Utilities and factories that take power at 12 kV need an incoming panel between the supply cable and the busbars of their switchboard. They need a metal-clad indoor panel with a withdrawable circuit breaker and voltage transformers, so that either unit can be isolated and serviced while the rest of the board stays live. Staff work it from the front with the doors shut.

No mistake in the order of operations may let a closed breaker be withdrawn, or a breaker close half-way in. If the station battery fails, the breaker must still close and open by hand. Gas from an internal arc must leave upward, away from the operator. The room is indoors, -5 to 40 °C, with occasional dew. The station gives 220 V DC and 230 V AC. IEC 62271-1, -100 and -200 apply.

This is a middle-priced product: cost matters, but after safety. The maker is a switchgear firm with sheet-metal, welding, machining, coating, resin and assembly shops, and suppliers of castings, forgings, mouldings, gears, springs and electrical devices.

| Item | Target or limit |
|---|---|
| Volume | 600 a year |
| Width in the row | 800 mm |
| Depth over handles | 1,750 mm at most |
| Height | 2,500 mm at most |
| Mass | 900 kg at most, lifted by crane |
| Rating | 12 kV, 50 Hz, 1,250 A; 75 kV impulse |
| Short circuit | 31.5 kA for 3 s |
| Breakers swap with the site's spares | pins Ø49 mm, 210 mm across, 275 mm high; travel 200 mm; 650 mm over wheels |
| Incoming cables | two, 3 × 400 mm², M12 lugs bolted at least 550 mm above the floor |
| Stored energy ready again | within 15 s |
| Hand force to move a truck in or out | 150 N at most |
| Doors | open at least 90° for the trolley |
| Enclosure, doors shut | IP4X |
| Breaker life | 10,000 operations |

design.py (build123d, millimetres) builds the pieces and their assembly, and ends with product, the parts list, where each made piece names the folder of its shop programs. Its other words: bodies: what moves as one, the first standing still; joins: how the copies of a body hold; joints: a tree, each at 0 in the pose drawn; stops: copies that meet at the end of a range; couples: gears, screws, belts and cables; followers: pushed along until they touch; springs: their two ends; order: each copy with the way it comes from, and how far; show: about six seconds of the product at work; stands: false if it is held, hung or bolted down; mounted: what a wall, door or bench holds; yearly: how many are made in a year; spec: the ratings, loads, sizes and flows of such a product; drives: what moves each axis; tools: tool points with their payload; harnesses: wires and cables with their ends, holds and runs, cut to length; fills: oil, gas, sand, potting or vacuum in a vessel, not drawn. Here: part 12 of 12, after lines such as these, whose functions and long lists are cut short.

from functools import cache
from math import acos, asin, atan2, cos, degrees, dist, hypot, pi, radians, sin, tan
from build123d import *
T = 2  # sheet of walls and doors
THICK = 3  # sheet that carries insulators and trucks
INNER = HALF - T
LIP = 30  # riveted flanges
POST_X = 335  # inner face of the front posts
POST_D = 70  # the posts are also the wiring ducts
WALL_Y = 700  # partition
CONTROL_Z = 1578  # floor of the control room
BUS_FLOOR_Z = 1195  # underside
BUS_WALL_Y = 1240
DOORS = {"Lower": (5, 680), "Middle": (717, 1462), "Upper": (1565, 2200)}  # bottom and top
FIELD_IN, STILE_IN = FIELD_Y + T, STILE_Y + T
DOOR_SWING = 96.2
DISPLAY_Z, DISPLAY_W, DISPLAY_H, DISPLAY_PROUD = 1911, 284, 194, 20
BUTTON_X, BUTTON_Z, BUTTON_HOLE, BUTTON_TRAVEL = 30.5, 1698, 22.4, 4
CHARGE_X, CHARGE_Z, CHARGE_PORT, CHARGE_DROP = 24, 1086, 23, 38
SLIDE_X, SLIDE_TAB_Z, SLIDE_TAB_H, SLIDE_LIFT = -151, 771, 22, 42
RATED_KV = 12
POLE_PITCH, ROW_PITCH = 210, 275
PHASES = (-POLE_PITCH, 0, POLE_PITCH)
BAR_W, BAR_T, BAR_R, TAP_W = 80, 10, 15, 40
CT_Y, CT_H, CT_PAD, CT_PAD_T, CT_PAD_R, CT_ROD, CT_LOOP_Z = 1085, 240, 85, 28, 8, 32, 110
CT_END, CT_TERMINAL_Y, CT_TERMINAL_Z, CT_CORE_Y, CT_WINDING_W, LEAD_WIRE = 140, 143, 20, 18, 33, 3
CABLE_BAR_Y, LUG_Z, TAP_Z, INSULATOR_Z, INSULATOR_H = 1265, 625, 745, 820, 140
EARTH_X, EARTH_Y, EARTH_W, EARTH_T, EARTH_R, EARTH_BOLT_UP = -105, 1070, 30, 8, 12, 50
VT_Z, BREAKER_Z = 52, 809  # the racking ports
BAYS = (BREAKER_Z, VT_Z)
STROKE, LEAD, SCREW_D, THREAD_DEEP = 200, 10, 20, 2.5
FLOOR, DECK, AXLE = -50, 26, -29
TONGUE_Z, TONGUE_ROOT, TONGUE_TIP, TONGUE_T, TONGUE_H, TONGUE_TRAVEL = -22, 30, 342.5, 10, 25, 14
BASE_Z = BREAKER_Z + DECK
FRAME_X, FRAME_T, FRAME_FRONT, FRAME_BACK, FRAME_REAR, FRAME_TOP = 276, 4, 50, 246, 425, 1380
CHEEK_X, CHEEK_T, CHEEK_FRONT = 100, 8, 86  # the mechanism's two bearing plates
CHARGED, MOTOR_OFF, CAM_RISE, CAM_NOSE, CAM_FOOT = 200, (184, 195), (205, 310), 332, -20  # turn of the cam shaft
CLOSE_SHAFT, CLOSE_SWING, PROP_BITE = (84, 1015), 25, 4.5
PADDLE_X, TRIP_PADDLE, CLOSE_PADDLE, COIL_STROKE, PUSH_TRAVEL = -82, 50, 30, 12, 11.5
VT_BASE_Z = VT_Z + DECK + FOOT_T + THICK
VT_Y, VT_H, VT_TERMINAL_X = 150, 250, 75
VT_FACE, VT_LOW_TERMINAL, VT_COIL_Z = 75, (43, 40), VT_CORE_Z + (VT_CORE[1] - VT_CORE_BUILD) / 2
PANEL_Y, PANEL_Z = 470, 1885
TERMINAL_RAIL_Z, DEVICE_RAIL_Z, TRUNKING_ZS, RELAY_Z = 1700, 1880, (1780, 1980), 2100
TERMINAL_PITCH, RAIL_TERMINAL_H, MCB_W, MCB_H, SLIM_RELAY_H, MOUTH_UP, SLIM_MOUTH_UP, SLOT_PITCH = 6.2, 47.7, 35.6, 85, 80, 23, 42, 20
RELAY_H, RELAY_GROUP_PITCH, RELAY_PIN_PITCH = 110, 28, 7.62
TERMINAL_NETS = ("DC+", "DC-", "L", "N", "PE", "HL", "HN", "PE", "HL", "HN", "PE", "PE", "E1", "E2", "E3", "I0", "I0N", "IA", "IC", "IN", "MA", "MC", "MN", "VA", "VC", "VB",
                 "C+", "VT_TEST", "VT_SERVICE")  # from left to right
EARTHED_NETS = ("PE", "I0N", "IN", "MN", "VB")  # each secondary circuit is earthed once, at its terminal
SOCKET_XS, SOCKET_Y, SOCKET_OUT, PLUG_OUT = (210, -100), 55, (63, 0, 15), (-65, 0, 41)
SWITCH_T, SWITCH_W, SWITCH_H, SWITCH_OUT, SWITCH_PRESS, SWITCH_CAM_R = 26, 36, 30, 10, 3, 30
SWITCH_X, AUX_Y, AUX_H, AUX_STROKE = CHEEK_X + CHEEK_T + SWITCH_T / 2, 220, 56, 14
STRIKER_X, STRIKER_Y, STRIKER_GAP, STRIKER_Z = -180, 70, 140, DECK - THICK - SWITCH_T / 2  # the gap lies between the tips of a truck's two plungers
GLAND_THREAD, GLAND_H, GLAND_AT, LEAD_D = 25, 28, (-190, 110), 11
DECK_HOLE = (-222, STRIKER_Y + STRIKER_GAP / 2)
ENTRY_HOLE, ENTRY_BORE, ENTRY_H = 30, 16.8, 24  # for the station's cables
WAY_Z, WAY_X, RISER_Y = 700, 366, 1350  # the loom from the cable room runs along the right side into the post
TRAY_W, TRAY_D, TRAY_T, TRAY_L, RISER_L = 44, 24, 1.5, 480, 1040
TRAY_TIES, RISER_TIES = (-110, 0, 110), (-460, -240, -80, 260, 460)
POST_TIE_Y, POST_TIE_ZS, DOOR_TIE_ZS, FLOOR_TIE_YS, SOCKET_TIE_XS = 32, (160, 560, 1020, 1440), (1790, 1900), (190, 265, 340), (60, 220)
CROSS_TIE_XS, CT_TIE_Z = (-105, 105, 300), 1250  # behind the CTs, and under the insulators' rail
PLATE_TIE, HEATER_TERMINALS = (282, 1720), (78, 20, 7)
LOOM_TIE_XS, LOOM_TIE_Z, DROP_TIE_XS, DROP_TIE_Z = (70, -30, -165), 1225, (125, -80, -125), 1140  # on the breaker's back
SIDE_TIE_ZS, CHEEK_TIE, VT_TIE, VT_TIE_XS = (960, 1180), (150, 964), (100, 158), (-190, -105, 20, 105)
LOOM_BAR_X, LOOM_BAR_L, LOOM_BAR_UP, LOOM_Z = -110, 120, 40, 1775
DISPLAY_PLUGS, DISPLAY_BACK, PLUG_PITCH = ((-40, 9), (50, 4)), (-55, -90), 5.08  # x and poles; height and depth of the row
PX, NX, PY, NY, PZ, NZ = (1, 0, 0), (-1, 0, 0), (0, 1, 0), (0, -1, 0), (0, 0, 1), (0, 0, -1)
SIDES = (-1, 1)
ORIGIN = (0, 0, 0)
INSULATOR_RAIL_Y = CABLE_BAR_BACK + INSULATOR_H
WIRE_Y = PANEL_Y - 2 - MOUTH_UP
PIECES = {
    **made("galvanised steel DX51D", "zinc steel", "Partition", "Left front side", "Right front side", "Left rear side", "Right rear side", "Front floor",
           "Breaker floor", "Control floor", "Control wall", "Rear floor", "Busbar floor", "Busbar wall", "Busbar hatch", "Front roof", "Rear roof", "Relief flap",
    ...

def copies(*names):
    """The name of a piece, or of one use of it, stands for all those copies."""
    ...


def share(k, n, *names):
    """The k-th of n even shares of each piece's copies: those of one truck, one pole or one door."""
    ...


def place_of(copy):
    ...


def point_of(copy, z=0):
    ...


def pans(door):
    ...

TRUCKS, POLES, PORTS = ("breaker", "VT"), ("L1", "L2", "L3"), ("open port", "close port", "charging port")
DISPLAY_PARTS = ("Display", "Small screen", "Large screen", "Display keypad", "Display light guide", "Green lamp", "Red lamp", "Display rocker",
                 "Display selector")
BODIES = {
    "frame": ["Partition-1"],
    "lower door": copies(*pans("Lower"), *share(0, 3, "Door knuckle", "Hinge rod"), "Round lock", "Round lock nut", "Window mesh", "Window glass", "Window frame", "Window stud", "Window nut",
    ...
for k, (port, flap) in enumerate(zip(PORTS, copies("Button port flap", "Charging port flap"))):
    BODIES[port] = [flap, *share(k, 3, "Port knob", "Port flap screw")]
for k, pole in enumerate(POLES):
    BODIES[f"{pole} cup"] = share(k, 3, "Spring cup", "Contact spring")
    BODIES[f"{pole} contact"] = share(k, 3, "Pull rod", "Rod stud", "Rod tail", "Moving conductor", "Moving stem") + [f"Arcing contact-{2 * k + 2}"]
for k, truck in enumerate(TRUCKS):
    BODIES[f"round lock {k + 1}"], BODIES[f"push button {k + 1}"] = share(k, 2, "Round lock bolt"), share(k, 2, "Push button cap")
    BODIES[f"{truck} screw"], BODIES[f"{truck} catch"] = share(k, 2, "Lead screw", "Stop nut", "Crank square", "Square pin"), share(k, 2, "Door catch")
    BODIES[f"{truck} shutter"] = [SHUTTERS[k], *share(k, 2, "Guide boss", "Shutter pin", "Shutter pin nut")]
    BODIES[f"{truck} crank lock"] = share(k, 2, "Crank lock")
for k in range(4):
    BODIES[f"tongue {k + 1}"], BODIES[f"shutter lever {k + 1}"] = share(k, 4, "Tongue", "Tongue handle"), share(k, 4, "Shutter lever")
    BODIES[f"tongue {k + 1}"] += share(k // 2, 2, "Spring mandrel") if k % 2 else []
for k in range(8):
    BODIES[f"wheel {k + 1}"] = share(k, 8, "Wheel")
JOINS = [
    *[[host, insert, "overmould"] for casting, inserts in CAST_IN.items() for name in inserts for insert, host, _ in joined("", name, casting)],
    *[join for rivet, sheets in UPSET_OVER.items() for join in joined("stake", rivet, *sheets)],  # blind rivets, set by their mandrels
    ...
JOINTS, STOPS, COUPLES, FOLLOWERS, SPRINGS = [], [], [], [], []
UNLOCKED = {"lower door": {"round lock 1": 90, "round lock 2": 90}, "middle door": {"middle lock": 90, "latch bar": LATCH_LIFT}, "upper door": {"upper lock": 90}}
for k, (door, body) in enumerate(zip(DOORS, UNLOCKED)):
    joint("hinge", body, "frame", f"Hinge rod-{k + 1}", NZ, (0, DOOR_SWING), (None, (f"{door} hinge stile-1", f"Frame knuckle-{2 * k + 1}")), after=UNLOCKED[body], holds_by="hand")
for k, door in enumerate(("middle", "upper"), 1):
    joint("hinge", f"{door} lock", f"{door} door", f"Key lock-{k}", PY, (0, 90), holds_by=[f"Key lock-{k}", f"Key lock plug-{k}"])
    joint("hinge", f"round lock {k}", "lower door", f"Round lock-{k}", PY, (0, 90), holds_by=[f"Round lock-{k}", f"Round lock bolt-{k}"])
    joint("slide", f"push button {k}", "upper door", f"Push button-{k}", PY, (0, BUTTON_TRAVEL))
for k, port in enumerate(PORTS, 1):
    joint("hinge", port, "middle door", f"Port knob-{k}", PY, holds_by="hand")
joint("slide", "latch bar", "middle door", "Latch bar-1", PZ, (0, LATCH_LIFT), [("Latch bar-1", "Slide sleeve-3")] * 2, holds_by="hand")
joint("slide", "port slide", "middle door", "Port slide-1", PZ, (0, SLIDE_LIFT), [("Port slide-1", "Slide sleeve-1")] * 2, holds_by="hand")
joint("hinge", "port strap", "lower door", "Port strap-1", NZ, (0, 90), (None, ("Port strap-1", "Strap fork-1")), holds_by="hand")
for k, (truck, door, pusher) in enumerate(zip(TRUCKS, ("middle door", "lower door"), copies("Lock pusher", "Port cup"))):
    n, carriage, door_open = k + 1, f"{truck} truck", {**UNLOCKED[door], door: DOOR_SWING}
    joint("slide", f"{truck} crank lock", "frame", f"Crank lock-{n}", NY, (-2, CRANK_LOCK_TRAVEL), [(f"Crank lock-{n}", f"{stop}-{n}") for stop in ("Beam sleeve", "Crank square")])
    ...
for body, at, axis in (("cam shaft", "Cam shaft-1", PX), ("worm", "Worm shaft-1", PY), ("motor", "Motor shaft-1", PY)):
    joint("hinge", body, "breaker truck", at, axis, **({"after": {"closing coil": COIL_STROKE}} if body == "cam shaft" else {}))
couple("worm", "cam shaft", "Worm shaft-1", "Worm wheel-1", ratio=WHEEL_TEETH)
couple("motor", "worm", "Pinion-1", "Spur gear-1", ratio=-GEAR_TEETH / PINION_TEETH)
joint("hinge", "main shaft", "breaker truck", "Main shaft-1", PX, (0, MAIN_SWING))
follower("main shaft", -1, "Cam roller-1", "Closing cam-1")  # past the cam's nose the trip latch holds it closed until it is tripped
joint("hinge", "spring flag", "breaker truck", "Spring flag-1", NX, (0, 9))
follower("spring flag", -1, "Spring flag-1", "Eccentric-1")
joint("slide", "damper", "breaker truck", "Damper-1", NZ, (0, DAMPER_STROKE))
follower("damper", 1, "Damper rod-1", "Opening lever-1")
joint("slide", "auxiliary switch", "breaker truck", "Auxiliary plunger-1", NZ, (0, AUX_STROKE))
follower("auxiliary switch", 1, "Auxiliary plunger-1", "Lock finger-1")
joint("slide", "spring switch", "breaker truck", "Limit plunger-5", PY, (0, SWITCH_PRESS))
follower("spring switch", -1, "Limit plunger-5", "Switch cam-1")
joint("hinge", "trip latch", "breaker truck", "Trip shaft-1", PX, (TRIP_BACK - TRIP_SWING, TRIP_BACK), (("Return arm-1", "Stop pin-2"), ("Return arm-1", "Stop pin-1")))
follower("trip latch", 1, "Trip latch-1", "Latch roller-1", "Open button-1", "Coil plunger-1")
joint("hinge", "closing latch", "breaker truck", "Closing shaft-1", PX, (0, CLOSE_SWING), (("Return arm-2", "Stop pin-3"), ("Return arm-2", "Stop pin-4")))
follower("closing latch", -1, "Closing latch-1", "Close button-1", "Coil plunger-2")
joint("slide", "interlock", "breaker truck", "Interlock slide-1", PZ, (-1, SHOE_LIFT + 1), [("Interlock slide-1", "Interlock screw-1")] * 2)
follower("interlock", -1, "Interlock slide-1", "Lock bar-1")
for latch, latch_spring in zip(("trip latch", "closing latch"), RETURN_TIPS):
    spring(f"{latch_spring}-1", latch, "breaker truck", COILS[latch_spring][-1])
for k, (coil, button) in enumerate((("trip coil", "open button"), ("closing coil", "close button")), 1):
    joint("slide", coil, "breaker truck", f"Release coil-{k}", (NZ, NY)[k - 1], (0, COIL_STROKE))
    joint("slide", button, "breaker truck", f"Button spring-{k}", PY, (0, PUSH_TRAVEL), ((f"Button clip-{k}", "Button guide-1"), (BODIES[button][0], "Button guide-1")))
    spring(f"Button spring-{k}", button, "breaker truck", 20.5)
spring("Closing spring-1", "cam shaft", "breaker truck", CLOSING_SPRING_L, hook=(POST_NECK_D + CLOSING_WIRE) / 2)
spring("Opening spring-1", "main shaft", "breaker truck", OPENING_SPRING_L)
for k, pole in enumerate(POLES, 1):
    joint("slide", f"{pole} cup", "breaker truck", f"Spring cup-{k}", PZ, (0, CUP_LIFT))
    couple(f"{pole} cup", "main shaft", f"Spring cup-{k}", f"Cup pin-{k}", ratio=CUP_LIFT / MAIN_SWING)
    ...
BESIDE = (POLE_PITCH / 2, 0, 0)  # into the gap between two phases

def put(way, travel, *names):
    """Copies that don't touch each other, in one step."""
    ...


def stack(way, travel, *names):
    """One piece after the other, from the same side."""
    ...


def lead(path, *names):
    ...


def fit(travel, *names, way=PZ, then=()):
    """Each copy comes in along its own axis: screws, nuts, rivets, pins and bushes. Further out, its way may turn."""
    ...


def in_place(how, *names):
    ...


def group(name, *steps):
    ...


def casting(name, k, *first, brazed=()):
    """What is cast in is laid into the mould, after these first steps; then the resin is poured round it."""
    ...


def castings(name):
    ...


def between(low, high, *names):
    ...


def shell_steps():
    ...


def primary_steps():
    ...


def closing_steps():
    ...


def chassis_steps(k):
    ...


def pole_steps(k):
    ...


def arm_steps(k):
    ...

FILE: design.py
def breaker_steps():
    benches = sum([
        *[pole_steps(k) for k in range(3)], *[arm_steps(k) for k in range(6)],
        group("drive lever", put(PZ, 50, "Drive lever"), put(PZ, 50, "Cam roller"), put(NX, 30, "Latch roller"), fit(50, "Roller pin"), put(PX, 30, "Position flag"),
              fit(20, "Flag screw")),
        group("stop arm", put(PZ, 50, "Stop arm"), fit(40, "Stop roller", "Stop arm pin")),
        group("freewheel hub", put(PZ, 50, "Freewheel hub"), put(PY, 20, "Freewheel key-1")),
        group("worm wheel", put(PZ, 50, "Worm wheel"), stack(PX, 30, "Freewheel", "Freewheel key-2", "@freewheel hub")),
        group("gear plate", put(PZ, 50, "Gear plate"), fit(30, "Worm bush-1"), put(PY, 50, "Charging motor", "Motor shaft"), fit(30, *share(1, 2, "Gear plate screw"))),
        group("fascia", put(PZ, 50, "Fascia"), put(PY, 50, "Button guide", "Counter", "Flag pane"), fit(30, "Guide screw", "Counter screw"), put(NY, 40, "Button spring"),
              put(NY, 110, "Open button", "Close button"), fit(12, "Button clip", way=NX)),
    ], [])
    return benches + group(
        "breaker", put(PZ, 50, "Frame back"), put(NY, 320, "Left cheek", "Right cheek"), put(NY, 320, "Damper block"), fit(30, "Spring anchor", "Flag post", "Interlock post"),
        put(NX, 30, "Frame side-1"), put(PX, 30, "Frame side-2"), put(NZ, 40, *share(0, 2, "Foot bar")), fit(30, *share(0, 2, "Roller boss", "Shutter roller", "Roller screw")),
        fit(30, "Main bush", "Cam bush", "Latch bearing", "Worm bush-2", "Stop pin", "Cup guide"), fit(40, "Lead gland"),
        put(NX, 20, "Limit switch-5", "Limit plunger-5"), put(PX, 20, "Auxiliary switch", "Auxiliary plunger"), fit(30, "Cheek switch screw"),
        put(NY, 240, "Worm shaft"), lead(((0, 0, -12), (0, -200, 0)), "@worm wheel"), lead(((-5, 0, 0), (0, -200, 0)), "@stop arm"),
        put(NY, 200, "Closing cam", "Eccentric"), put(PX, 440, "Cam shaft"),
        put(PX, 30, "Crank"), put(NX, 30, "Switch cam"), fit(50, "Cam shaft pin"), put(NY, 220, "Spring flag"), fit(20, "Flag pivot", then=[(0, 0, 80), (0, -220, 0)]),
        put(NZ, 160, "Damper", "Damper rod"), fit(60, "Damper nut"), put(PZ, 520, *[f"@pole {pole}" for pole in POLES]), *[fit(55, bolt) for bolt in copies("Pole bolt")],
        *[lead(((0, -45, 0), (-x / 14, 0, 0), (0, 0, -100)), lever) for x, lever in zip(PHASES, copies("Pole lever")) if x], put(NZ, 100, "Pole lever-2"),
        lead(((0, -25, -15), (0, 0, -180)), "@drive lever"),
        put(NZ, 100, "Opening lever", "Lock finger"), put(PX, 620, "Main shaft"), fit(80, "Main shaft pin"), fit(20, "Spring post"),
        lead(((62, 0, 0), (0, 0, -80)), "Cup pin-1", "Cup pin-2"), lead(((-62, 0, 0), (0, 0, -80)), "Cup pin-3"),
        lead(((0, -15, -40), (0, -150, 0)), "Trip latch"), lead(((0, 0, 6), (0, -160, 0)), "Release coil-1", "Coil plunger-1"),
        put(NY, 160, "Release coil-2", "Coil plunger-2"), fit(30, "Coil screw"),
        put(NY, 150, "Closing latch"), put(NX, 420, "Trip shaft", "Closing shaft"), fit(50, "Latch pin", "Latch spacer", "Return arm", "Interlock pin"),
        put(PX, 20, "Interlock slide"), fit(20, "Interlock screw"),
        put(NY, 220, "@gear plate"), fit(30, *share(0, 2, "Gear plate screw")), stack(NY, 40, "Spur gear", "Pinion"), fit(30, "Gear pin"),
        put(NY, 180, "Closing spring", "Opening spring"), put(NX, 20, "Trip spring", "Return spring"), fit(25, "Hook pin"),
        put(PY, 100, *[f"@arm {k + 1}" for k in range(6)]), fit(180, "Arm bolt"),
        put(NZ, 80, "@chassis 1"), fit(40, *share(0, 2, "Foot bolt")), put(NY, 120, "@fascia"), fit(20, "Fascia screw", "Hole plug"))


def vt_truck_steps():
    benches = sum([
        *[casting("VT body", k, put(PZ, 50, f"VT core-{k + 1}"), in_place("wound", f"VT secondary-{k + 1}"), stack(NY, 60, *share(k, 2, "VT secondary lead", "VT terminal")),
                  *[in_place("wound", coil) for coil in share(k, 2, "VT former", "VT primary")], put(PZ, 60, *share(k, 2, "VT primary lead")),
                  put(PY, 60, f"VT earth lead-{k + 1}")) for k in range(2)],
        *[casting("Fuse housing", k) for k in range(3)],
        *[casting("Arrester", k, stack(PZ, 50, f"Arrester electrode-{2 * k + 1}", f"Varistor column-{k + 1}", f"Arrester electrode-{2 * k + 2}"),
                  in_place("wound", f"Arrester wrap-{k + 1}")) for k in range(3)],
        *[group(f"VT pole {k}", put(PZ, 50, f"@Fuse housing {k}"), fit(50, f"Arrester stud-{k}"), put(NZ, 280, f"@Arrester {k}")) for k in (1, 2, 3)],
        *[group(f"VT arm {k}", put(PZ, 50, f"VT contact arm-{k}"), in_place("wound", f"VT garter spring-{k}")) for k in (1, 2, 3)],  # stretched over the fingers
    ], [])
    return benches + group(
        "VT truck", put(PZ, 50, "VT base"), put(NZ, 40, *share(1, 2, "Foot bar")), fit(30, *share(1, 2, "Roller boss", "Shutter roller", "Roller screw")),
        put(PZ, 100, *castings("VT body")), put(PZ, 400, *[f"@VT pole {k}" for k in (1, 2, 3)]), put(NY, 200, "Link", "Vee link"),
        fit(22, "VT base bolt", "VT link bolt"), fit(22, "Fuse link bolt", *copies("Terminal screw")[11:]),
        put(PY, 220, *[f"@VT arm {k}" for k in (1, 2, 3)]), stack(NY, 360, "Fuse", "Fuse spring", "Fuse cap"), put(NZ, 80, "@chassis 2"), fit(40, *share(1, 2, "Foot bolt")))


def truck_steps():
    steps = chassis_steps(0) + breaker_steps() + chassis_steps(1) + vt_truck_steps() + stack(NY, 700, "@breaker", "@VT truck")
    for copy, drop in zip(copies("Control plug"), (113, 130)):
        steps += lead(((0, 0, -drop), (0, -150, 0)), copy)
    for k, inward in ((2, -1), (1, 1), (4, -1), (3, 1)):
        sprung = fit(120, f"Spring mandrel-{k // 2}", f"Tongue spring-{k // 2}") if inward < 0 else []
        steps += group(f"tongue {k}", put(PZ, 50, f"Tongue-{k}"), put(NY, 30, f"Tongue handle-{k}"), sprung) + lead(((inward * TONGUE_TRAVEL, 0, 0), (0, -60, 0)), f"@tongue {k}")
    return sum([steps, fit(40, "Tongue screw"), put(NY, 100, "Door catch"), fit(20, "Catch pivot"), stack(NY, 60, "Crank lock spring", "Crank lock"), fit(60, "Crank square", "Square pin")], [])


def door_steps():
    fittings = {
        "Lower": [fit(50, "Window stud", "Window mesh", "Window glass", "Window frame", "Window nut", "Round lock nut"), put(PY, 50, "Catch eye-2", "Port cup"),
                  stack(NY, 40, "Strap fork", "Strap staple", "Port strap"), fit(50, "Strap pin")],
        "Middle": [fit(50, "Status stud", "Slide stud", "Defeat nut", "Status pane", "Status frame", "Status nut", "Slide sleeve"),
                   put(PY, 80, "Port slide", "Latch bar", "Catch eye-1"), put(PY, 80, "Lock pusher"),
                   fit(50, "Knob stem", "Ball knob", "Slide nut", "Catch eye screw", "Port knob", "Button port flap", "Charging port flap", "Port flap screw"),
                   put(NY, 50, "Padlock bracket"),
                   fit(50, "Padlock bracket screw", "Padlock bracket nut", "Rating plate", *copies("Plate rivet")[2:], "Defeat plate", "Defeat screw")],
        "Upper": [fit(50, "Loom bar"), put(NY, 120, *DISPLAY_PARTS), put(PY, 110, "Display clamp"), put(NY, 50, "Push button-1", "Push button cap-1"), put(NY, 50, "Push button-2", "Push button cap-2"),
                  stack(PY, 100, "Push button nut", "Push button block"), fit(50, "Tag holder", "Tag card", "Name plate", *copies("Plate rivet")[:2])],
    }
    steps = []
    for k, door in enumerate(DOORS):
        field, hinge_side, lock_side = pans(door)
        steps += group(f"{door} door", put(PZ, 50, field), put(NX, 30, hinge_side), put(PX, 30, lock_side), put(PY, 60, *share(k, 3, "Door knuckle")),
                       fit(50, f"Braid stud-{k + 1}", f"Braid nut-{k + 1}"), *fittings[door], put(PY, 150, f"{door} door seal"),
                       *[put(NY, 80, f"Key lock-{k}", f"Key lock plug-{k}") + fit(60, f"Key lock nut-{k}", f"Lock cam-{k}", f"Lock cam screw-{k}")] if k else [])
        steps += lead(((-12, 0, 0), (0, -150, 0))[0 if k else 1:], f"@{door} door") + put(PZ, 760, f"Hinge rod-{k + 1}")
    for k in (1, 2):
        steps += [{**put(NY, 80, f"Round lock-{k}", f"Round lock bolt-{k}")[0], "turn": {"at": point_of(f"Round lock-{k}"), "axis": list(PY), "angle": 90}}]
    return steps


def cable_steps():
    out, lifted = (0, 400, 0), {"aside": {"Ring CT-1": [0, 0, 35]}}
    return sum([
        group("cables", put(PZ, 50, "Power cable"), fit(80, "Cable lug"), stack(NZ, 160, "Ring CT", "Cable grommet", "Gland plate")),
        lead(((0, 0, 33), BESIDE, out), "@cables"), fit(60, "Lug bolt", then=[BESIDE]), fit(25, *between(0, LUG_Z + 1, "Joint nut")),
        *[[{**step, **lifted} for step in fit(30, *share(k, 2, "Ring CT pillar"), then=[(80 * s, 0, 0), out])] for k, s in enumerate(SIDES)],
        *[lead(((120 * s, 0, 0), out), cleat) for s, cleat in zip(SIDES, copies("Cable cleat"))], fit(90, "Cleat bolt"),
        *[fit(70, *share(k, 2, "Ring CT screw"), then=[(80 * s, 0, 0), out]) for k, s in enumerate(SIDES)],
        put(PY, 50, "Rear cover"), fit(30, *copies("Cover screw")[:-6]),
    ], [])


# ================================================================ wiring
# Supply          source                          rating           protection   feeds
# primary         two cables 3 x 400, 640 A each  12 kV, 1250 A    the breaker  the busbars; the VTs through their fuses
# C+, C-          station battery, 2 x 2.5 cable  220 V DC, 1.8 A  Q1           relay, display, buttons, coils, switches
# M+, M-          the same cable                  220 V DC, 0.5 A  Q2           charging motor
# HL, HN          station mains, 3 x 2.5 cable    230 V AC, 0.9 A  Q3           both heaters
# UA, VB, UC      both VTs                        100 V AC, 0.3 A  Q4           the relay's voltage inputs
#
# Unit                    drive or input                                      nets             harness
# charging motor          the spring switch, until the spring is charged      MOTOR            Breaker
# closing coil, counter   close button; position, auxiliary, spring switches  CLOSE_COIL       Breaker
# anti-pump relay A       cuts a close order that stays on after closing      CLOSE, ON        Control room
# trip coil               open button or relay, auxiliary switch              TRIP_COIL        Breaker
# auxiliary switch        relay and display                                   ON, OFF          Breaker
# position switches       display                                             TEST, SERVICE    Breaker, VT truck
# heaters                 the display's hygrostat, by the interface relay K   HL, HN           Supplies, Cable room
# CTs, 5 A                the relay's protection and measuring inputs         IA, IC, MA, MC   Cable room
# ring CT, 1 A            the relay's earth-fault input                       I0               Cable room
# sensing insulators      the display's live-line indicator, screened         E1, E2, E3       Cable room
WIRES = {net: kind for nets, kind in {  # size and colour, amps
    ("DC+",): ("2.5 mm2 red", 2.3), ("DC-",): ("2.5 mm2 white", 2.3), ("L",): ("2.5 mm2 brown", 1), ("N",): ("2.5 mm2 blue", 1), ("PE",): ("2.5 mm2 green-yellow", 0),
    ("AC", "HL"): ("1.5 mm2 brown silicone", 0.9), ("HN",): ("1.5 mm2 blue silicone", 0.9), ("M+", "MOTOR"): ("1 mm2 red", 0.5), ("M-",): ("1 mm2 white", 0.5),
    ("C+",): ("1 mm2 red", 1.8), ("C-",): ("1 mm2 white", 1.8), ("CLOSE_ORDER", "CLOSE", "IN_PLACE", "MAY_CLOSE", "CLOSE_COIL", "TRIP", "TRIP_COIL"): ("1 mm2 grey", 1.6),
    ("E1", "E2", "E3"): ("0.5 mm2 grey", 0.001),
    ("IA", "IC", "IN", "MA", "MC", "MN"): ("2.5 mm2 black", 5), ("I0", "I0N"): ("2.5 mm2 black", 1), ("VA", "VB", "VC", "UA", "UC"): ("1.5 mm2 black", 0.3),
}.items() for net in nets}
SIGNAL_WIRE = ("1 mm2 grey", 0.1)

BREAKER_PINS = ("C+", "C-", "CLOSE", "TRIP", "ON", "OFF", "TEST", "SERVICE", "M+", "M-")
VT_PINS = ("VA", "VC", "VB", "C+", "VT_TEST", "VT_SERVICE")
BEHIND_END = {"ferrule": 5, "ring": 11, "screw": 2, "pluggable": 10}  # where a wire's free length starts
HEATER_NETS = ("HL", "HN", "PE")
LOOM_R = {-1: 9.5, 1: 12}  # of the looms in the left and the right post
WIRE_BEND, CABLE_BEND = 9.3, 30
SHEATH_X, SHEATH_PAST = 200, 25  # where the sheaths end in the trunking, and beyond the last tie
HARNESSES = []


def rounded(vector):
    return [round(v, 2) + 0 for v in vector]


class Harness:
    """Gathers the ends, holds, runs and wires of one harness."""

    def __init__(self, name, after):
        self.parts = {"name": name, "after": after, "ends": {}, "holds": {}, "runs": [], "wires": []}
        self.at = {}
        HARNESSES.append(self.parts)

    def end(self, name, copy, by, at, out, row=PX, **more):
        """Its point and its directions are given in the coordinates of the copy."""
        place = place_of(more.get("drawn", copy))
        point, (out, row) = (place * Pos(*at)).position, [(place * Pos(*way)).position - place.position for way in (out, row)]
        self.parts["ends"][name] = {"on": copy, "by": by, "at": rounded(point), "out": rounded(out), "row": rounded(row), **more}
        self.at[name] = point + out * BEHIND_END.get(by.split()[0], 0)
        return name

    def ring(self, name, copy, size, under, out, **more):
        """A ring terminal on a screw or stud; the wire leaves in a direction of the panel."""
        point, axis = Vector(point_of(copy, under)), Vector(point_of(copy, 1)) - Vector(point_of(copy))
        self.parts["ends"][name] = {"on": copy, "by": f"ring M{size}", "at": rounded(point), "out": list(out), "row": rounded(axis), **more}
        self.at[name] = point + Vector(out) * BEHIND_END["ring"]
        return name

    def free_end(self, name, at, **how):
        self.parts["ends"][name], self.at[name] = {"at": rounded(at), **how}, Vector(at)
        return name

    def terminal(self, number, side):
        """The lower (-1) or upper (1) clamp of a rail terminal."""
        earthed = [net in EARTHED_NETS for net in TERMINAL_NETS[:number]]
        copy = f"{'Earth' if earthed[-1] else 'Rail'} terminal-{earthed.count(earthed[-1])}"
        return self.end(f"X{number}", copy, "ferrule", (0, side * RAIL_TERMINAL_H / 2, MOUTH_UP), (0, side, 0), fitted_in_place=True)

    def hold(self, at, along, **how):
        """A tie, a clip or an adhesive mount; with none of them, a breakout."""
        name = f"h{len(self.parts['holds']) + 1}"
        self.parts["holds"][name], self.at[name] = {"at": rounded(at), "along": list(along), **how}, Vector(at)
        return name

    def run(self, *via, radius=WIRE_BEND, **how):
        """A run that is dressed along its points; each stretch is as long as its way, with the corners rounded."""
        stations, way = [via[0]], [self.at[via[0]]]
        for station in via[1:]:
            way.append(self.at[station] if station in self.at else Vector(station))
            if station in self.at:
                legs = [b - a for a, b in zip(way, way[1:])]
                corners = sum((2 - pi / 2) * radius * (a.get_angle(b) / 90) ** 2 for a, b in zip(legs, legs[1:]))
                stations += [round(sum(leg.length for leg in legs) - corners + 1), *map(rounded, way[1:-1]), station]
                way = way[-1:]
        self.parts["runs"].append({"via": stations, "dressed": True, **how})

    def lay(self, *via, **how):
        """A run of sheathed cables, which spring into wide bends between their holds."""
        self.run(*via, radius=CABLE_BEND, dressed=False, **how)

    def loop(self, start, length, *via, **how):
        """A free length that follows a door or a truck."""
        self.parts["runs"].append({"via": [start, length, *map(rounded, via[:-1]), via[-1]], **how})

    def wire(self, net, *pins, kind=None):
        """Wires from pin to pin; two that meet share a twin ferrule."""
        pins = [pin if "." in pin else f"{pin}.1" for pin in pins]
        self.parts["wires"] += [[net, a, b, *(kind or WIRES.get(net, SIGNAL_WIRE))] for a, b in zip(pins, pins[1:])]

    def cable(self, kind, start, sheath, nets, first=None):
        """A cable whose cores go on from the end of its sheath to a row of terminals. Returns the pin of each net at its start."""
        cables, first = self.parts.setdefault("cables", []), first or TERMINAL_NETS.index(nets[0]) + 1
        near, far = (sum(len(other["cores"]) for other in cables if other[side] == end) for side, end in (("from", start), ("to", sheath)))
        cores = []
        for k, net in enumerate(nets, 1):
            wire, amps = WIRES.get(net, SIGNAL_WIRE)
            section, colour = kind.split()[0].split("x")[1], wire.split()[2]
            cores.append([net, str(near + k), str(far + k), colour, amps])
            self.wire(net, f"{sheath}.{far + k}", f"X{first + k - 1}", kind=(f"{section} mm2 {colour}", amps))
        cables.append({"kind": kind, "from": start, "to": sheath, "cores": cores})
        return {net: f"{start}.{pin}" for net, pin, *_ in cores}

    def duct(self, copy, ends, longer=()):
        """Leads each end through the nearest slot of a trunking, a longer one through the next, and returns the outermost breakouts."""
        z = point_of(copy, PANEL_Y - WIRE_Y)[2]
        slots = {end: SLOT_PITCH * (self.at[end].X // SLOT_PITCH + 0.5 + (end in longer)) for end in ends}
        forks = {x: self.hold((x, WIRE_Y, z), PX) for x in sorted(set(slots.values()))[:-1]}
        self.run(*forks.values())
        for end, x in slots.items():
            self.run(end, (x, WIRE_Y, z + (24 if self.at[end].Z > z else -24)), *[forks[x]] if x in forks else [(x - 3, WIRE_Y, z), forks[max(forks)]])
        return forks[min(forks)], forks[max(forks)]


def terminal_of(net):
    return f"X{TERMINAL_NETS.index(net) + 1}"


def post_tie(loom, s, z):
    return loom.hold((s * (POST_X + T + LOOM_R[s]), POST_TIE_Y, z), PZ, tie=f"{'Left' if s < 0 else 'Right'} front side-1")


def up_the_post(loom, s):
    """The way through the upper half of a post and over the control room's floor, to the trunking under the terminals."""
    x, z = s * WAY_X, CONTROL_Z + LOOM_R[s]
    return (*[post_tie(loom, s, height) for height in POST_TIE_ZS[2:]], (x, POST_TIE_Y, z - 100), (x, POST_TIE_Y, z + 40), (x, 110, z + 30),
            *[loom.hold((x, y, z), PY, tie="Control floor-1") for y in FLOOR_TIE_YS], (x, WIRE_Y, z + 10))


def heater_end(loom, number):
    return loom.end("heater", f"Heater-{number}", "ferrule", HEATER_TERMINALS, PX, PY, pitch=6, fitted_in_place=True)


def supply_wiring():
    """The station's two cables and that of the breaker room's heater, up the left post."""
    loom = Harness("Supplies", "Socket screw-4")
    station = loom.free_end("station", (-WAY_X, 44, 1), by="open", out=list(PZ))
    sheath = loom.free_end("sheath", (-SHEATH_X, WIRE_Y, CONTROL_Z + PANEL_Y - WIRE_Y), by="strip", along=list(PX))
    loom.cable("2x2.5 cable", station, sheath, ("DC+", "DC-"))
    loom.cable("3x2.5 cable", station, sheath, ("L", "N", "PE"))
    loom.cable("3x1.5 silicone cable", "heater", sheath, HEATER_NETS, first=6)
    grommet_z = point_of("Grommet-1")[2]
    fork = loom.hold((-WAY_X + 10, POST_TIE_Y, grommet_z + 60), PZ)
    entry = loom.hold(point_of("Floor bush-1", ENTRY_H - 8), PZ, by="Floor bush-1")
    loom.loop(station, (loom.at[entry] - loom.at[station]).length, entry)
    loom.lay(entry, *[post_tie(loom, -1, z) for z in POST_TIE_ZS[:2]], (-WAY_X, POST_TIE_Y, WAY_Z), fork, *up_the_post(loom, -1), sheath, cover="ties")
    loom.lay(heater_end(loom, 1), loom.hold((4 - INNER, 220, grommet_z), PY, by="glue", on="Left front side-1"), (-WAY_X, 110, grommet_z), (-WAY_X, POST_TIE_Y, grommet_z), fork)
    loom.run(sheath, loom.duct("Trunking-3", [loom.terminal(k, -1) for k in range(1, 9)], longer=[terminal_of("PE")])[0], **{"in": "Trunking-3"})  # earth lets go last


def field_wiring():
    """Sheathed cables from the CTs, the sensors, the cable room's heater and the VT truck's socket, up the right post."""
    loom = Harness("Cable room", "Socket screw-4")
    x, y, z = INNER - 14, RISER_Y + TRAY_W / 2 - TRAY_T - 7, WAY_Z - TRAY_W / 2 + TRAY_T + 11
    over = INNER - TRAY_D - 8  # where the cables cross the riser's flanges
    riser = [loom.hold((x, y, point_of("Riser tray-1")[2] + at), PZ, tie="Riser tray-1") for at in RISER_TIES]
    fore, aft = ([loom.hold((x, point_of(copy)[1] - at, z), PY, tie=copy) for at in TRAY_TIES] for copy in copies("Wire tray"))
    corner, post = loom.hold((over, RISER_Y - 80, z), PY), loom.hold((WAY_X, POST_D + 25, WAY_Z), PY)
    sheath = loom.free_end("sheath", (SHEATH_X, WIRE_Y, CONTROL_Z + PANEL_Y - WIRE_Y), by="strip", along=list(NX))

    wall_y, ct_y = BUS_WALL_Y + T + 6, CT_Y + CT_TERMINAL_Y
    wall = [loom.hold((at, wall_y, CT_TIE_Z), PX, tie="Busbar wall-1") for at in CROSS_TIE_XS]
    cts = loom.free_end("cts", (CROSS_TIE_XS[2] - SHEATH_PAST, wall_y, CT_TIE_Z), by="strip", along=list(NX))
    branch = loom.hold((POLE_PITCH + 35, wall_y, CT_TIE_Z), PX)
    loom.lay(corner, (over, y - 15, z), (over, y - 15, z + 90), *riser[3:], (x, y, BUS_FLOOR_Z - 75), (over, y - 20, BUS_FLOOR_Z - 20), (over, wall_y, CT_TIE_Z), wall[2])
    loom.loop(wall[2], SHEATH_PAST, cts)
    loom.run(cts, branch, *wall[1::-1])
    for first, phase, tie in ((1, -POLE_PITCH, wall[0]), (5, POLE_PITCH, branch)):
        fork = loom.hold((phase, wall_y + 13, BUS_FLOOR_Z + 10), PZ)
        for k in range(first, first + 4):
            at, _, low = loom.at[loom.ring(f"ct{k}", f"Terminal screw-{k}", 5, -1, NZ)]
            loom.run(f"ct{k}", (at, ct_y + 1, low - 22), (at, wall_y + 13, low - 22), fork)
        loom.run(fork, (phase, wall_y + 9, CT_TIE_Z), tie)
    tail = loom.cable("6x2.5 cable", cts, sheath, ("IA", "IC", "IN", "MA", "MC", "MN"))
    for core, (a, c, n) in enumerate((("IA", "IC", "IN"), ("MA", "MC", "MN"))):
        loom.wire(a, f"ct{1 + core}", tail[a])
        loom.wire(c, f"ct{5 + core}", tail[c])
        loom.wire(n, f"ct{4 - core}", f"ct{8 - core}", tail[n])

    rail_y, rail_z = INSULATOR_RAIL_Y + LIP - 4, INSULATOR_Z - 43
    rail = [loom.hold((at, rail_y, rail_z), PX, tie="Insulator rail-1") for at in CROSS_TIE_XS]
    sensors = loom.free_end("sensors", (CROSS_TIE_XS[2] - SHEATH_PAST, rail_y, rail_z), by="strip", along=list(NX))
    branch = loom.hold((POLE_PITCH + 35, rail_y, rail_z), PX)
    loom.lay(corner, (over, y, z), (over, rail_y, rail_z), rail[2])
    loom.loop(rail[2], SHEATH_PAST, sensors)
    loom.run(sensors, branch, *rail[1::-1])
    tail = loom.cable("3x0.5 screened cable", sensors, sheath, ("E1", "E2", "E3"))
    for k, (phase, way) in enumerate(zip(PHASES, ([(PHASES[0] + 60, rail_y, rail_z - 2), rail[0]], [(60, rail_y, rail_z - 2), rail[1]], [branch])), 1):
        loom.run(loom.ring(f"sensor{k}", f"Terminal screw-{8 + k}", 5, -1, PX), (phase + 35, INSULATOR_RAIL_Y - 14, rail_z), *way)
        loom.wire(f"E{k}", f"sensor{k}", tail[f"E{k}"])

    loom.lay(corner, (over, y - 15, z), (over, y - 15, z - 70), *riser[2::-1])
    loom.lay(loom.end("ring", "Ring CT-1", "ferrule", (112, 0, 31), PX, PY, pitch=12), (190, CABLE_BAR_Y, 96), (x - 100, y - 10, 55), (x, y, 55), riser[0])
    loom.run(loom.ring("earth", "Earth stud-2", 8, T + BAR_T, PY), (-EARTH_X, EARTH_Y + 60, 16), loom.hold((250, 1200, T + 3), PX, by="glue", on="Rear floor-1"), (x, y, 30), riser[0])
    loom.lay(heater_end(loom, 2), loom.hold((INNER - 4, 1180, 230), PY, by="glue", on="Right rear side-1"), (over, y - 90, 235), (over, y - 10, 260), riser[1])
    loom.cable("2x2.5 cable", "ring", sheath, ("I0", "I0N"))
    loom.cable("3x1.5 silicone cable", "heater", sheath, HEATER_NETS, first=9)
    loom.wire("PE", "earth", "X12")

    gate = point_of("Partition grommet-1")[0]
    loom.lay(corner, *aft, (gate, WALL_Y + 70, WAY_Z), (gate, WALL_Y - 50, WAY_Z), *fore, post, cover="ties")
    under = BREAKER_Z + FLOOR - T - 5
    loom.lay(loom.end("socket", "Control socket-2", "screw", SOCKET_OUT, PX, PY, pitch=3), *[loom.hold((at, SOCKET_Y, under), PX, tie="Breaker floor-1") for at in SOCKET_TIE_XS],
             (265, SOCKET_Y, under), (270, POST_D + 100, WAY_Z + 20), (WAY_X - 10, POST_D + 100, WAY_Z + 5), post)
    loom.cable("6x1.5 cable", "socket", sheath, VT_PINS)
    loom.wire("PE", f"{sheath}.screen", "X11", kind=("1.5 mm2 green-yellow", 0))  # the sensors' screen is earthed at this end only
    loom.lay(post, (WAY_X, 16, WAY_Z), (WAY_X, 16, WAY_Z + 100), *up_the_post(loom, 1), sheath, cover="ties")
    loom.run(sheath, loom.duct("Trunking-3", [loom.terminal(k, -1) for k in range(9, len(TERMINAL_NETS) + 1)])[1], **{"in": "Trunking-3"})


def panel_wiring():
    """The mounting plate, the breaker's socket and the upper door."""
    loom = Harness("Control room", "Socket screw-4")
    low, high = ([loom.end(f"Q{k}{side}", f"Miniature breaker-{k}", "ferrule", (0, s * MCB_H / 2, MOUTH_UP), (0, s, 0), pitch=MCB_W / 2) for k in range(1, 5)]
                 + [loom.end(f"{mark}{side}", copy, "ferrule", (0, s * SLIM_RELAY_H / 2, SLIM_MOUTH_UP), (0, s, 0), PZ, pitch=12)
                    for mark, copy in zip("KA", copies("Interface relay", "Anti-pump relay"))] for s, side in zip(SIDES, ("in", "out")))
    relay = [loom.end(name, "Protection relay-1", "ferrule", ((k - 2.5) * RELAY_GROUP_PITCH - (name == "residual") * RELAY_PIN_PITCH / 2, -RELAY_H / 2, PANEL_Y - WIRE_Y), NY, pitch=RELAY_PIN_PITCH)
             for k, name in enumerate(("power", "trip", "volts", "residual", "protect", "measure"))]
    lower_left, lower_right = loom.duct("Trunking-1", low + [loom.terminal(k, 1) for k in range(1, len(TERMINAL_NETS) + 1) if k not in (11, 12)])
    upper_left = loom.hold((-285, WIRE_Y, TRUNKING_ZS[1]), PX)
    loom.run(upper_left, loom.duct("Trunking-2", high + relay)[0], **{"in": "Trunking-2"})
    loom.run(lower_left, *[(-325, WIRE_Y, z) for z in TRUNKING_ZS], upper_left, cover="ties")
    x = SOCKET_XS[0]
    loom.run(loom.end("socket", "Control socket-1", "screw", ORIGIN, NZ, pitch=4), (x, SOCKET_Y, CONTROL_Z + 60), (x, 130, CONTROL_Z + 20),
             *[loom.hold((x, y, CONTROL_Z + 5), PY, tie="Control floor-1") for y in FLOOR_TIE_YS], (x, 385, CONTROL_Z + 5), (PLATE_TIE[0], 410, CONTROL_Z + 75),
             loom.hold((PLATE_TIE[0], PANEL_Y - 5, PLATE_TIE[1]), PZ, tie="Mounting plate-1"), (PLATE_TIE[0], WIRE_Y, TRUNKING_ZS[0]), lower_right, cover="ties")

    x, y = 7 - POST_X, FIELD_IN + LOOM_BAR_UP + 7
    post = [loom.hold((x, POST_TIE_Y, z), PZ, tie="Left front side-1") for z in DOOR_TIE_ZS]
    bar = [loom.hold((LOOM_BAR_X + s * 40, y, LOOM_Z), PX, tie="Loom bar-1") for s in SIDES]
    loom.run(upper_left, (x + 6, WIRE_Y - 40, TRUNKING_ZS[1]), (x + 6, POST_TIE_Y, TRUNKING_ZS[1]), *post[::-1], cover="spiral")
    loom.loop(post[0], 440, (x + 10, POST_TIE_Y, 1670), (-265, POST_TIE_Y, 1630), (-215, 20, 1700), bar[0], cover="spiral")
    split, fork = loom.hold((DISPLAY_PLUGS[0][0], y, LOOM_Z), PX), loom.hold((0, 55, LOOM_Z), PX)
    loom.run(*bar, split, cover="spiral")
    loom.run(split, fork)
    for name, (at, poles), start in zip(("display", "indicator"), DISPLAY_PLUGS, (split, fork)):
        loom.run(loom.end(name, "Display-1", f"pluggable 5.08 {poles}", (at, *DISPLAY_BACK), NZ), (at, 100, DISPLAY_Z + DISPLAY_BACK[0]), (at, 90, LOOM_Z + 30), start)
    for name, copy in zip(("close", "open"), copies("Push button block")):
        loom.run(loom.end(name, copy, "ferrule", (0, 0, -52), NZ, PY, pitch=20), (point_of(copy)[0], 55, BUTTON_Z), fork)

    socket = {net: f"socket.{pin}" for pin, net in enumerate(BREAKER_PINS, 1)}
    for net, *pins in (
            ("DC+", "X1", "Q2in.1", "Q1in.1"), ("DC-", "X2", "Q2in.2", "Q1in.2"), ("M+", "Q2out.1", socket["M+"]), ("M-", "Q2out.2", socket["M-"]),
            ("C+", "open.1", "close.1", "display.1", "Q1out.1", "power.1", "trip.1", terminal_of("C+"), socket["C+"]), ("C-", "display.2", "power.2", "Q1out.2", "Kin.2", "Ain.2", socket["C-"]),
            ("CLOSE_ORDER", "close.2", "Aout.1"), ("CLOSE", "Ain.1", socket["CLOSE"]),
            ("TRIP", "open.2", "trip.2", socket["TRIP"]), ("ON", socket["ON"], "Aout.2", "trip.3", "display.3"), ("OFF", socket["OFF"], "display.4"),
            ("TEST", socket["TEST"], "display.5"), ("SERVICE", socket["SERVICE"], "display.6"),
            ("L", "X3", "Q3in.1"), ("N", "X4", "Q3in.2"), ("AC", "Q3out.1", "Kout.1"), ("HL", "Kout.2", "X9", "X6"), ("HN", "Q3out.2", "X7", "X10"), ("HEAT", "display.9", "Kin.1"),
            ("UA", "Q4out.1", "volts.1"), ("UC", "Q4out.2", "volts.3"), ("PE", "X5", "indicator.4"), ("PE", "X8", "power.3")):
        loom.wire(net, *pins)
    for net, pin in {"VT_TEST": "display.7", "VT_SERVICE": "display.8", "E1": "indicator.1", "E2": "indicator.2", "E3": "indicator.3", "VA": "Q4in.1", "VC": "Q4in.2", "VB": "volts.2",
                     "I0": "residual.1", "I0N": "residual.2", "IA": "protect.1", "IC": "protect.2", "IN": "protect.3", "MA": "measure.1", "MC": "measure.2", "MN": "measure.3"}.items():
        loom.wire(net, terminal_of(net), pin)


def truck_wiring(k, name, pins):
    """What both trucks have: the plug, and the position switches under the deck. Returns the harness, its pins and the breakout under the deck."""
    loom, deck = Harness(name, f"Foot bolt-{4 * k + 4}"), BAYS[k] + DECK
    loom.end("plug", f"Control socket-{k + 1}", "heavy-duty 58", PLUG_OUT, NX, PY, drawn=f"Control plug-{k + 1}", after=f"Control plug-{k + 1}", amps=10, fitted_in_place=True)
    fork = loom.hold((*DECK_HOLE, deck - THICK - 6), PZ)
    for s, switch, copy in zip(SIDES, ("test", "service"), copies("Limit switch")[2 * k:]):
        loom.run(loom.end(switch, copy, "screw", (0, 0, SWITCH_OUT + SWITCH_H), PZ, PY, pitch=6), (STRIKER_X, DECK_HOLE[1] + 6 * s, deck - 22), (*DECK_HOLE, deck - 30), fork)
    plug = {net: f"plug.{pin}" for pin, net in enumerate(pins, 1)}
    for switch, net in zip(("test", "service"), [net for net in pins if net.endswith(("TEST", "SERVICE"))]):
        loom.wire(net, f"{switch}.2", plug[net])
    return loom, plug, fork


def breaker_wiring():
    """The closing coil is fed only at either end of the stroke, while the breaker is open and its spring charged; the trip coil only while it is closed."""
    loom, plug, deck = truck_wiring(0, "Breaker", BREAKER_PINS)
    y, wall = FRAME_BACK - 5, 3 - FRAME_X
    ties = [loom.hold((x, y, LOOM_TIE_Z), PX, tie="Frame back-1") for x in LOOM_TIE_XS]
    right, middle, left = (loom.hold((x, y, DROP_TIE_Z), PZ, tie="Frame back-1") for x in DROP_TIE_XS)
    forks = [loom.hold((x, y - 2, LOOM_TIE_Z), PX) for x in (CHARGE_X, *DROP_TIE_XS[1:])]
    upper, lower = (loom.hold((DROP_TIE_XS[1], y - 2, z), PZ) for z in (CLOSE_SHAFT[1] + CLOSE_PADDLE, CHEEK_TIE[1]))
    neck, gland = loom.hold((*GLAND_AT, FRAME_TOP - 30), PZ), loom.hold(point_of("Lead gland-1", GLAND_H / 2), PZ, by="Lead gland-1")
    clip = loom.hold(point_of("Lead clip-1", SOCKET_Y - T), PX, by="Lead clip-1", after="Control plug-1")
    loom.run(gland, neck, (*GLAND_AT, FRAME_TOP - 90), (-215, y, LOOM_TIE_Z), *sorted(ties + forks, key=lambda hold: loom.at[hold].X), (DROP_TIE_XS[0], y, LOOM_TIE_Z), right,
             (SWITCH_X, AUX_Y, 1010), loom.end("aux", "Auxiliary switch-1", "screw", (0, 0, SWITCH_OUT + AUX_H), PZ, PY, pitch=5))
    loom.run(forks[0], loom.end("motor", "Charging motor-1", "lead", (0, 26, -130), PY, pitch=4))
    loom.run(forks[1], middle, upper, lower, (PADDLE_X, y - 6, point_of("Release coil-1", 40)[2]), loom.end("trip", "Release coil-1", "screw", (0, 18, 40), PY, pitch=8))
    loom.run(forks[2], left, loom.end("spring", "Limit switch-5", "screw", (0, SWITCH_W / 2, SWITCH_OUT + SWITCH_H - 6), PY, pitch=5))
    loom.run(upper, loom.end("close", "Release coil-2", "screw", (0, 0, 56), PZ, pitch=8))
    loom.run(lower, loom.hold((3 - CHEEK_X, *CHEEK_TIE), PY, tie="Left cheek-1"), (-92, 105, CHEEK_TIE[1]), (-92, 105, 925), (-92, 73, 925),
             loom.end("counter", "Counter-1", "screw", (-16, 0, 26), NX, PY, pitch=8))
    loom.run(deck, (*DECK_HOLE, BASE_Z + 30), (wall, GLAND_AT[1], BASE_Z + 85), *[loom.hold((wall, GLAND_AT[1], z), PZ, tie="Frame side-1") for z in SIDE_TIE_ZS],
             (wall, GLAND_AT[1], SIDE_TIE_ZS[1] + 40), (GLAND_AT[0] - 6, GLAND_AT[1], FRAME_TOP - 70), neck)
    loom.loop(gland, 450, (-170, 150, 1500), (-60, 170, 1520), clip, cover="sleeve")
    loom.run(clip, "plug", cover="sleeve")
    for net, *pins in (
            ("C+", plug["C+"], "aux.1", "test.1", "service.1"), ("C-", plug["C-"], "close.2", "trip.2", "counter.2"), ("ON", "aux.2", plug["ON"]), ("OFF", "aux.3", plug["OFF"]),
            ("CLOSE", plug["CLOSE"], "test.3", "service.3"), ("IN_PLACE", "test.4", "service.4", "aux.4"),
            ("MAY_CLOSE", "aux.5", "spring.3"), ("CLOSE_COIL", "spring.4", "close.1", "counter.1"), ("TRIP", plug["TRIP"], "aux.6"),
            ("TRIP_COIL", "aux.7", "trip.1"), ("M+", plug["M+"], "spring.1"), ("MOTOR", "spring.2", "motor.1"), ("M-", "motor.2", plug["M-"])):
        loom.wire(net, *pins)


def vt_wiring():
    """Both secondaries in open delta."""
    loom, plug, deck = truck_wiring(1, "VT truck", VT_PINS)
    x, y, z = 5 + THICK - FRAME_X - FRAME_T, VT_Y - VT_FACE - 12, VT_BASE_Z + 3.5
    tie = loom.hold((x, *VT_TIE), PZ, tie="VT base-1")
    edge = [loom.hold((at, y, z), PX, tie="VT base-1") for at in VT_TIE_XS]
    loom.loop("plug", 660, (x + 10, 110, 620), (x, 90, 400), tie, cover="sleeve")
    loom.run(tie, (x, VT_TIE[0], z + 6), (-235, y, z), *edge)
    for k, nearest in enumerate(edge, 1):
        loom.run(loom.ring(f"vt{k}", f"Terminal screw-{11 + k}", 5, -1, NZ), (loom.at[f"vt{k}"].X, y, z + 4), nearest)
    loom.run(deck, (*DECK_HOLE, z + 10), (x + 4, VT_TIE[0] + 4, z + 20), tie)
    for net, *pins in (("VA", "vt1", plug["VA"]), ("VB", "vt3", "vt2", plug["VB"]), ("VC", "vt4", plug["VC"]), ("C+", plug["C+"], "test.1", "service.1")):
        loom.wire(net, *pins)


def door_braid(k, door):
    braid = Harness(f"{door} door earth", f"Braid nut-{k + len(DOORS)}")
    braid.loop(braid.ring("door", f"Braid stud-{k}", 6, 1, NZ, after=f"Hinge rod-{k}"), 140, braid.ring("post", f"Post stud-{k}", 6, T, PZ))
    braid.wire("PE", "door", "post", kind=("6 mm2 green-yellow flex", 0))


for wiring in (supply_wiring, field_wiring, panel_wiring, breaker_wiring, vt_wiring):
    wiring()
for k, door in enumerate(DOORS, 1):
    door_braid(k, door)


# ================================================================ the product
OPEN_DOORS = {door: DOOR_SWING for door in UNLOCKED}

product = {
    "name": "12 kV metal-clad incoming switchgear panel",
    "yearly": 600,
    "pieces": PIECES,
    "bodies": BODIES,
    "joins": JOINS,
    "joints": JOINTS,
    "stops": STOPS,
    "couples": COUPLES,
    "followers": FOLLOWERS,
    "springs": SPRINGS,
    "drives": [
        {"joint": "cam shaft", "by": ["Charging motor-1", "Motor shaft-1"], "rated": 85, "peak": 170, "speed": 17, "brake": True},
        {"joint": "trip coil", "by": ["Release coil-1", "Coil plunger-1"], "rated": 60, "peak": 105, "speed": 800},
        {"joint": "closing coil", "by": ["Release coil-2", "Coil plunger-2"], "rated": 60, "peak": 105, "speed": 800},
    ],
    "harnesses": HARNESSES,
    "fills": [{"in": ceramic, "of": "vacuum", "litres": 0.4} for ceramic in copies("Interrupter ceramic")],
    "stands": False,
    "mounted": ["Front floor-1", "Rear floor-1"],
    "order": shell_steps() + primary_steps() + closing_steps() + truck_steps() + door_steps() + cable_steps(),
    "show": [
        {"move": {lock: value for locks in UNLOCKED.values() for lock, value in locks.items()}, "seconds": 0.5},
        {"move": OPEN_DOORS, "seconds": 1.2},
        {"move": {"cam shaft": CHARGED}, "seconds": 1},
        {"move": {"closing coil": COIL_STROKE}, "seconds": 0.3},
        {"move": {"cam shaft": CAM_RISE[1]}, "seconds": 0.6},
        {"move": {"trip coil": COIL_STROKE}, "seconds": 0.3},
        {"move": {"cam shaft": 360}, "seconds": 0.3},
        {"move": {"closing coil": 0, "trip coil": 0}, "seconds": 0.2},
        {"move": {"lower door": 0, "middle door": 0}, "seconds": 0.8},
        {"move": {"port slide": SLIDE_LIFT, "port strap": 90}, "seconds": 0.3},
        {"move": {f"{truck} screw": 360 * STROKE / LEAD for truck in TRUCKS}, "seconds": 1.2},
    ],
    "spec": {
        "size": [800, 1585, 2200],  # the depth is over the red knob
        "grams": 800000,
        "volts": 1000 * RATED_KV, "amps": 1250, "hz": 50, "ka": 31.5, "bil_kv": 75, "watts_lost": 450, "cooling": "AN",
        "ip": "IP40",  # the target, still missed: the rod holes in the doors' tops and part of the VT port are open, and at a free left end the doors' hinge edges stand 3 off the posts, unsealed
        "hot": {"Heater-1": 85, "Heater-2": 85},
        "swap": {"pull": list(NY), "grip": "Tongue handle-1", "release": "tongue 1", "live": False, "tools": True},
        "mates": [["Fixed contact-1", "fixed contact 49"], ["VT fixed contact-1", "fixed contact 35"], ["Tulip finger-1", "tulip 49"], ["VT contact arm-1", "tulip 35"],
                  ["Short branch-1", "bar end 80"], ["Earth bar-1", "bar end 40"], ["Cable lug-2", "lug M12"], ["Device rail-1", "DIN rail"], ["Upper door field-1", "22 mm hole"]],
    },
}
